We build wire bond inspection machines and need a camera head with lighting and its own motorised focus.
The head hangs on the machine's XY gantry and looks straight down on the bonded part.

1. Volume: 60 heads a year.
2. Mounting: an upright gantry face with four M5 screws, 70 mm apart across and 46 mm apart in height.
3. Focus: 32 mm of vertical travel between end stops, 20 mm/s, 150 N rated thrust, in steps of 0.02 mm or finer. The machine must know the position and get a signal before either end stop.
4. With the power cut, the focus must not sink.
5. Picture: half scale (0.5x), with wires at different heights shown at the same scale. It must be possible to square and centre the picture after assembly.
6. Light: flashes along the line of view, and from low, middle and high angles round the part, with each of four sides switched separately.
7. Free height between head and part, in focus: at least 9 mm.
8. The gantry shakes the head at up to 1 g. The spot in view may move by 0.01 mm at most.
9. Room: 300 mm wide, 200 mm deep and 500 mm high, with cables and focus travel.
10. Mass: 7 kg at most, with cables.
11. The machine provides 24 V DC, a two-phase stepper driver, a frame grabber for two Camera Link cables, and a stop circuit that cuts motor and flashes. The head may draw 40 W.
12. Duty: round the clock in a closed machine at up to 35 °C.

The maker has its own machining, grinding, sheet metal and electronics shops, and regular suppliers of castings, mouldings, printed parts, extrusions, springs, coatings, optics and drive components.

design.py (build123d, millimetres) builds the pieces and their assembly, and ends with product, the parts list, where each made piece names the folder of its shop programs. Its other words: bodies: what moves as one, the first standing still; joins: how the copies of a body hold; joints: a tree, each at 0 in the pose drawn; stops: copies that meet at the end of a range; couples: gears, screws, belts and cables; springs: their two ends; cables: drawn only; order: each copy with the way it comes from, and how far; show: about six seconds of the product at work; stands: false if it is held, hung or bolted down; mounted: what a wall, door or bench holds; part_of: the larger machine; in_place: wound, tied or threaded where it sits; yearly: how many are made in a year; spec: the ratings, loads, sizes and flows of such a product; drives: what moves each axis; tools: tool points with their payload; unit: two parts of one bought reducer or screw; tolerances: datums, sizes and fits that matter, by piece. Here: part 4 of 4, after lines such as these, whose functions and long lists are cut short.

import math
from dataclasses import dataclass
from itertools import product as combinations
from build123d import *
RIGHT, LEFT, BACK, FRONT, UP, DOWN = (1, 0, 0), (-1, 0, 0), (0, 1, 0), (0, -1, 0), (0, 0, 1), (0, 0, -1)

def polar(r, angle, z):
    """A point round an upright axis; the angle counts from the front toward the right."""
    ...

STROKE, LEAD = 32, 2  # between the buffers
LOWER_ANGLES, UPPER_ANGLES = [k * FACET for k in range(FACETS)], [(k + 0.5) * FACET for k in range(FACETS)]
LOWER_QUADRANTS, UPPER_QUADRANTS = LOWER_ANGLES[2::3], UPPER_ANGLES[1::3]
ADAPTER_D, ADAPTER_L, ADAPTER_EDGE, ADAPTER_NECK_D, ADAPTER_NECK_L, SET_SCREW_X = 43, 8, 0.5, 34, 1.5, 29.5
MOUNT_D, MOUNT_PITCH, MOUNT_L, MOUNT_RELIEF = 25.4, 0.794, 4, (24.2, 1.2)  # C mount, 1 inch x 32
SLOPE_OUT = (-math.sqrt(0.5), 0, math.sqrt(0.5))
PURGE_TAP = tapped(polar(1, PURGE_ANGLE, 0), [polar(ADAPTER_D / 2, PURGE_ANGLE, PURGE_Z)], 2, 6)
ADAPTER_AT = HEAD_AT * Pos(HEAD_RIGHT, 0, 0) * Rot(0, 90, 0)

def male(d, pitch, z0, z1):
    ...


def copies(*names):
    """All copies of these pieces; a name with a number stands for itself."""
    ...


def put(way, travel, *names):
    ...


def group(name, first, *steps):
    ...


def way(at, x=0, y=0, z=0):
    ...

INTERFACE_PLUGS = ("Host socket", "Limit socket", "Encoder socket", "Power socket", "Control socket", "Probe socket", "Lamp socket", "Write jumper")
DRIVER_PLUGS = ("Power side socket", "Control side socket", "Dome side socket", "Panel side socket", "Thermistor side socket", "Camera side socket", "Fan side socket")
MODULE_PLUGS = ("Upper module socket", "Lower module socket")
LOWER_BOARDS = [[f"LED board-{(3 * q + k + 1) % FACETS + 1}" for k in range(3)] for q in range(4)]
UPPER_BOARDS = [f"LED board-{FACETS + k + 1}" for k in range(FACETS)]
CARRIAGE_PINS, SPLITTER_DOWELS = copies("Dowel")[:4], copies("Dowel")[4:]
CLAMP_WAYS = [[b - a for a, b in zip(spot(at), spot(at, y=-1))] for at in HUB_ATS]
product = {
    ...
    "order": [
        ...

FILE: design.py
        put(DOWN, 120, "Guide block-2", "Guide block-4"), put(DOWN, 60, "Guide block-1", "Guide block-3"),
        group("screw", ["Ball screw", "Ball nut"], put(UP, 120, "Nut block"), put(DOWN, 25, "Nut screw")),
        group("drive", ["Motor bracket"],
              put(UP, 60, "Bearing outer ring-1", "Bearing inner ring-1"), put(UP, 60, "Bearing outer ring-2", "Bearing inner ring-2"),
              put(FRONT, 45, "Bearing cap"), put(UP, 50, "Bearing cap screw"), put(DOWN, 40, "@screw"), put(UP, 45, "Bearing spacer"), put(UP, 40, "Lock nut"),
              put(FRONT, 25, "Lock screw")),
        put(BACK, 50, "@drive"), put(UP, 60, "Foot screw"),
        put(UP, 35, "Coupling hub", "Coupling spider"),
        put(UP, 20, "Motor flange", "Motor stator", "Motor end cap", "Motor rotor"), put(UP, 70, "Motor screw"),
        *[put(way, 30, c) for way, c in zip(CLAMP_WAYS, copies("Coupling screw"))],
        put(UP, 15, "Encoder housing"), put(UP, 25, "Encoder housing screw"), put(UP, 20, "Encoder wheel", "Encoder reader"), put(UP, 10, "Reader washer"), put(UP, 25, "Reader screw"),
        put(RIGHT, 20, "Wheel screw"), put(UP, 10, "Encoder lid"),
        group("splitter", ["Splitter housing"], put(LEFT, 15, *SPLITTER_DOWELS[:2]), put(RIGHT, 15, *SPLITTER_DOWELS[2:]), put(LEFT, 60, "Half mirror"), put(BACK, 20, "Diffuser"),
              put(BACK, 10, "Axial panel"), put(BACK, 10, "Panel screw"),
              put(LEFT, 15, "Cheek-1"), put(LEFT, 20, "Splitter screw-1", "Splitter screw-2"), put(RIGHT, 15, "Cheek-2"), put(RIGHT, 20, "Splitter screw-3", "Splitter screw-4")),
        group("saddle", ["Lens saddle"], put(FRONT, 35, "Lens pin")),
        group("carriage", ["Carriage"], put(BACK, 15, *CARRIAGE_PINS), put(BACK, 15, "@splitter"), put(BACK, 15, "@saddle"), put(UP, 40, "Saddle screw"), put(FRONT, 20, "Carriage screw"),
              put(FRONT, 10, "Flag"), put(FRONT, 10, "Stop dog"), put(FRONT, 20, "Dog screw")),
        put(BACK, 45, "@carriage"), put(BACK, 120, "Block screw"), put(BACK, 120, "Nut block screw"),
        # The springs hang in the open on either side: each is hooked on its short post, pulled up with 13 N, and slipped over its long post from behind
        put(BACK, 20, "Long spring post", "Short spring post"), put(BACK, 30, "Balance spring"),
        group("ring", ["Ring board"], put(UP, 10, "Ring socket"), put(DOWN, 10, *MODULE_PLUGS)),

        *[group(f"lamp {k + 1}", [holder], put(polar(1, UPPER_ANGLES[k] + 180, 0), 10, board)) for k, (holder, board) in enumerate(zip(copies("LED holder"), UPPER_BOARDS))],
        *[group(f"upper module {q + 1}", [carrier], *[put(polar(1, UPPER_ANGLES[k] + 180, 0), 15, f"@lamp {k + 1}") for k in range(3 * q, 3 * q + 3)])
          for q, carrier in enumerate(copies("Upper carrier"))],
        *[group(f"lower module {q + 1}", [carrier], put(polar(1, LOWER_QUADRANTS[q] + 180, 0), 20, *LOWER_BOARDS[q])) for q, carrier in enumerate(copies("Lower carrier"))],
        group("rim", ["Dome rim"], *[put(UP, 15, f"@lower module {q + 1}") for q in range(4)], put(UP, 30, "Carrier screw")),
        group("dome", ["Dome frame"], put(DOWN, 60, "@ring"), put(DOWN, 60, "Ring screw"),
              *[put(polar(1, a, 0), 30, f"@upper module {q + 1}") for q, a in enumerate(UPPER_QUADRANTS)],
              *[put(polar(1, a, 0), 20, c) for a, c in zip(UPPER_ANGLES, copies("Holder screw"))],
              put(DOWN, 35, "@rim"), put(DOWN, 20, "Rim screw"), put(UP, 10, "Thermistor")),
        put(DOWN, 20, "@dome"), put(DOWN, 60, "Dome washer"), put(DOWN, 70, "Dome screw"),
        put(BACK, 90, "Lens barrel", "Front lens group", "Rear lens group"), put(BACK, 50, "Lens cap"), put(BACK, 50, "Collar screw"),
        group("camera", ["Camera"], put(LEFT, 10, "Camera adapter"), put(way(PURGE_TAP.seats(ADAPTER_AT)[0], z=1), 10, "Purge screw"),
              put(UP, 10, "Upper heat sink"), put(UP, 10, "Fan-1"), put(UP, 25, "Upper fan screw"),
              put(DOWN, 10, "Lower heat sink"), put(DOWN, 10, "Fan-2"), put(DOWN, 35, "Lower fan screw"),
              put(FRONT, 10, "Shroud-1"), put(FRONT, 10, *copies("Shroud screw")[:4]), put(BACK, 10, "Shroud-2"), put(BACK, 10, *copies("Shroud screw")[4:]),
              put(FRONT, 10, "Mount tie", "Fan plug"), put(FRONT, 30, "Tie screw")),
        group("mirror", ["Mirror cover"], put([-v for v in SLOPE_OUT], 10, "Folding mirror"), put(SLOPE_OUT, 10, "Adjusting screw")),
        group("head", ["Mirror block"], put(DOWN, 10, "Head pin"), put(SLOPE_OUT, 15, "Mirror gasket"), put(SLOPE_OUT, 15, "@mirror"), put(SLOPE_OUT, 10, "Disc spring stack"),
              put(SLOPE_OUT, 15, "Cover screw"), put(RIGHT, 25, "@camera"), put(UP, 15, "Set screw-1"), put(BACK, 15, "Set screw-2")),
        put(UP, 20, "@head"), put(FRONT, 80, "Jaw screw"),
        put(RIGHT, 10, "Camera plug", "Power plug"), put(RIGHT, 35, "Jack screw"),
        group("driver", ["Driver board"], put(LEFT, 10, *DRIVER_PLUGS)),
        put(LEFT, 45, "Driver spacer"), put(LEFT, 45, "@driver"), put(LEFT, 45, "Driver screw"),
        group("interface", ["Interface board"], put(DOWN, 10, *INTERFACE_PLUGS)),
        group("shelf", ["Shelf"], put(UP, 10, "Standoff"), put(DOWN, 10, "@interface"), put(DOWN, 20, "Interface screw")),
        put(UP, 20, "@shelf"), put(UP, 15, "Shelf screw"),
        put(FRONT, 20, "Tie lug"), put(UP, 20, "Lug screw"), put(BACK, 10, "Earth washer-1"), put(BACK, 10, "Earth lug-1"), put(BACK, 10, "Earth screw"),
        put(BACK, 20, "Clip post-1"), put(BACK, 20, "Cable clip-1"), put(BACK, 20, "Clip screw-1"),
        *[put(LEFT, 20, c) for c in ("Earth washer-2", "Earth lug-2", "Clip post-2", "Cable clip-2", "Clip screw-2", "Harness clip", "Clip screw-3")],
        # The plugs on free cable ends, and the tie round them, come with the harness
        put(LEFT, 50, "Motor plug"), put(FRONT, 50, "Limit plug", "Harness plug", "Data plug", "Probe plug", "Lamp plug", "Bundle tie"),
        {"put": copies("Barrel tie", "Tube tie"), "in_place": "tied"},
    ],
    "show": [
        {"move": {"focus": STROKE}, "seconds": 1.6}, {"move": {"focus": 8}, "seconds": 1.3}, {"light": True, "seconds": 0.5},
        {"move": {"focus": 4}, "seconds": 0.5}, {"light": True, "seconds": 0.5}, {"move": {"focus": 20}, "seconds": 0.9}, {"move": {"focus": 0}, "seconds": 1.1},
    ],
    "spec": {"grams": 6000, "volts": 24, "watts": 40, "work": [{"drive": "focus", "by": "motor", "out": "focus", "travel": STROKE, "newtons": 40, "rated": 150}]},
}
product["pieces"]["Camera adapter"]["threads"] = male(MOUNT_D, MOUNT_PITCH, ADAPTER_L + MOUNT_RELIEF[1], ADAPTER_L + MOUNT_L)
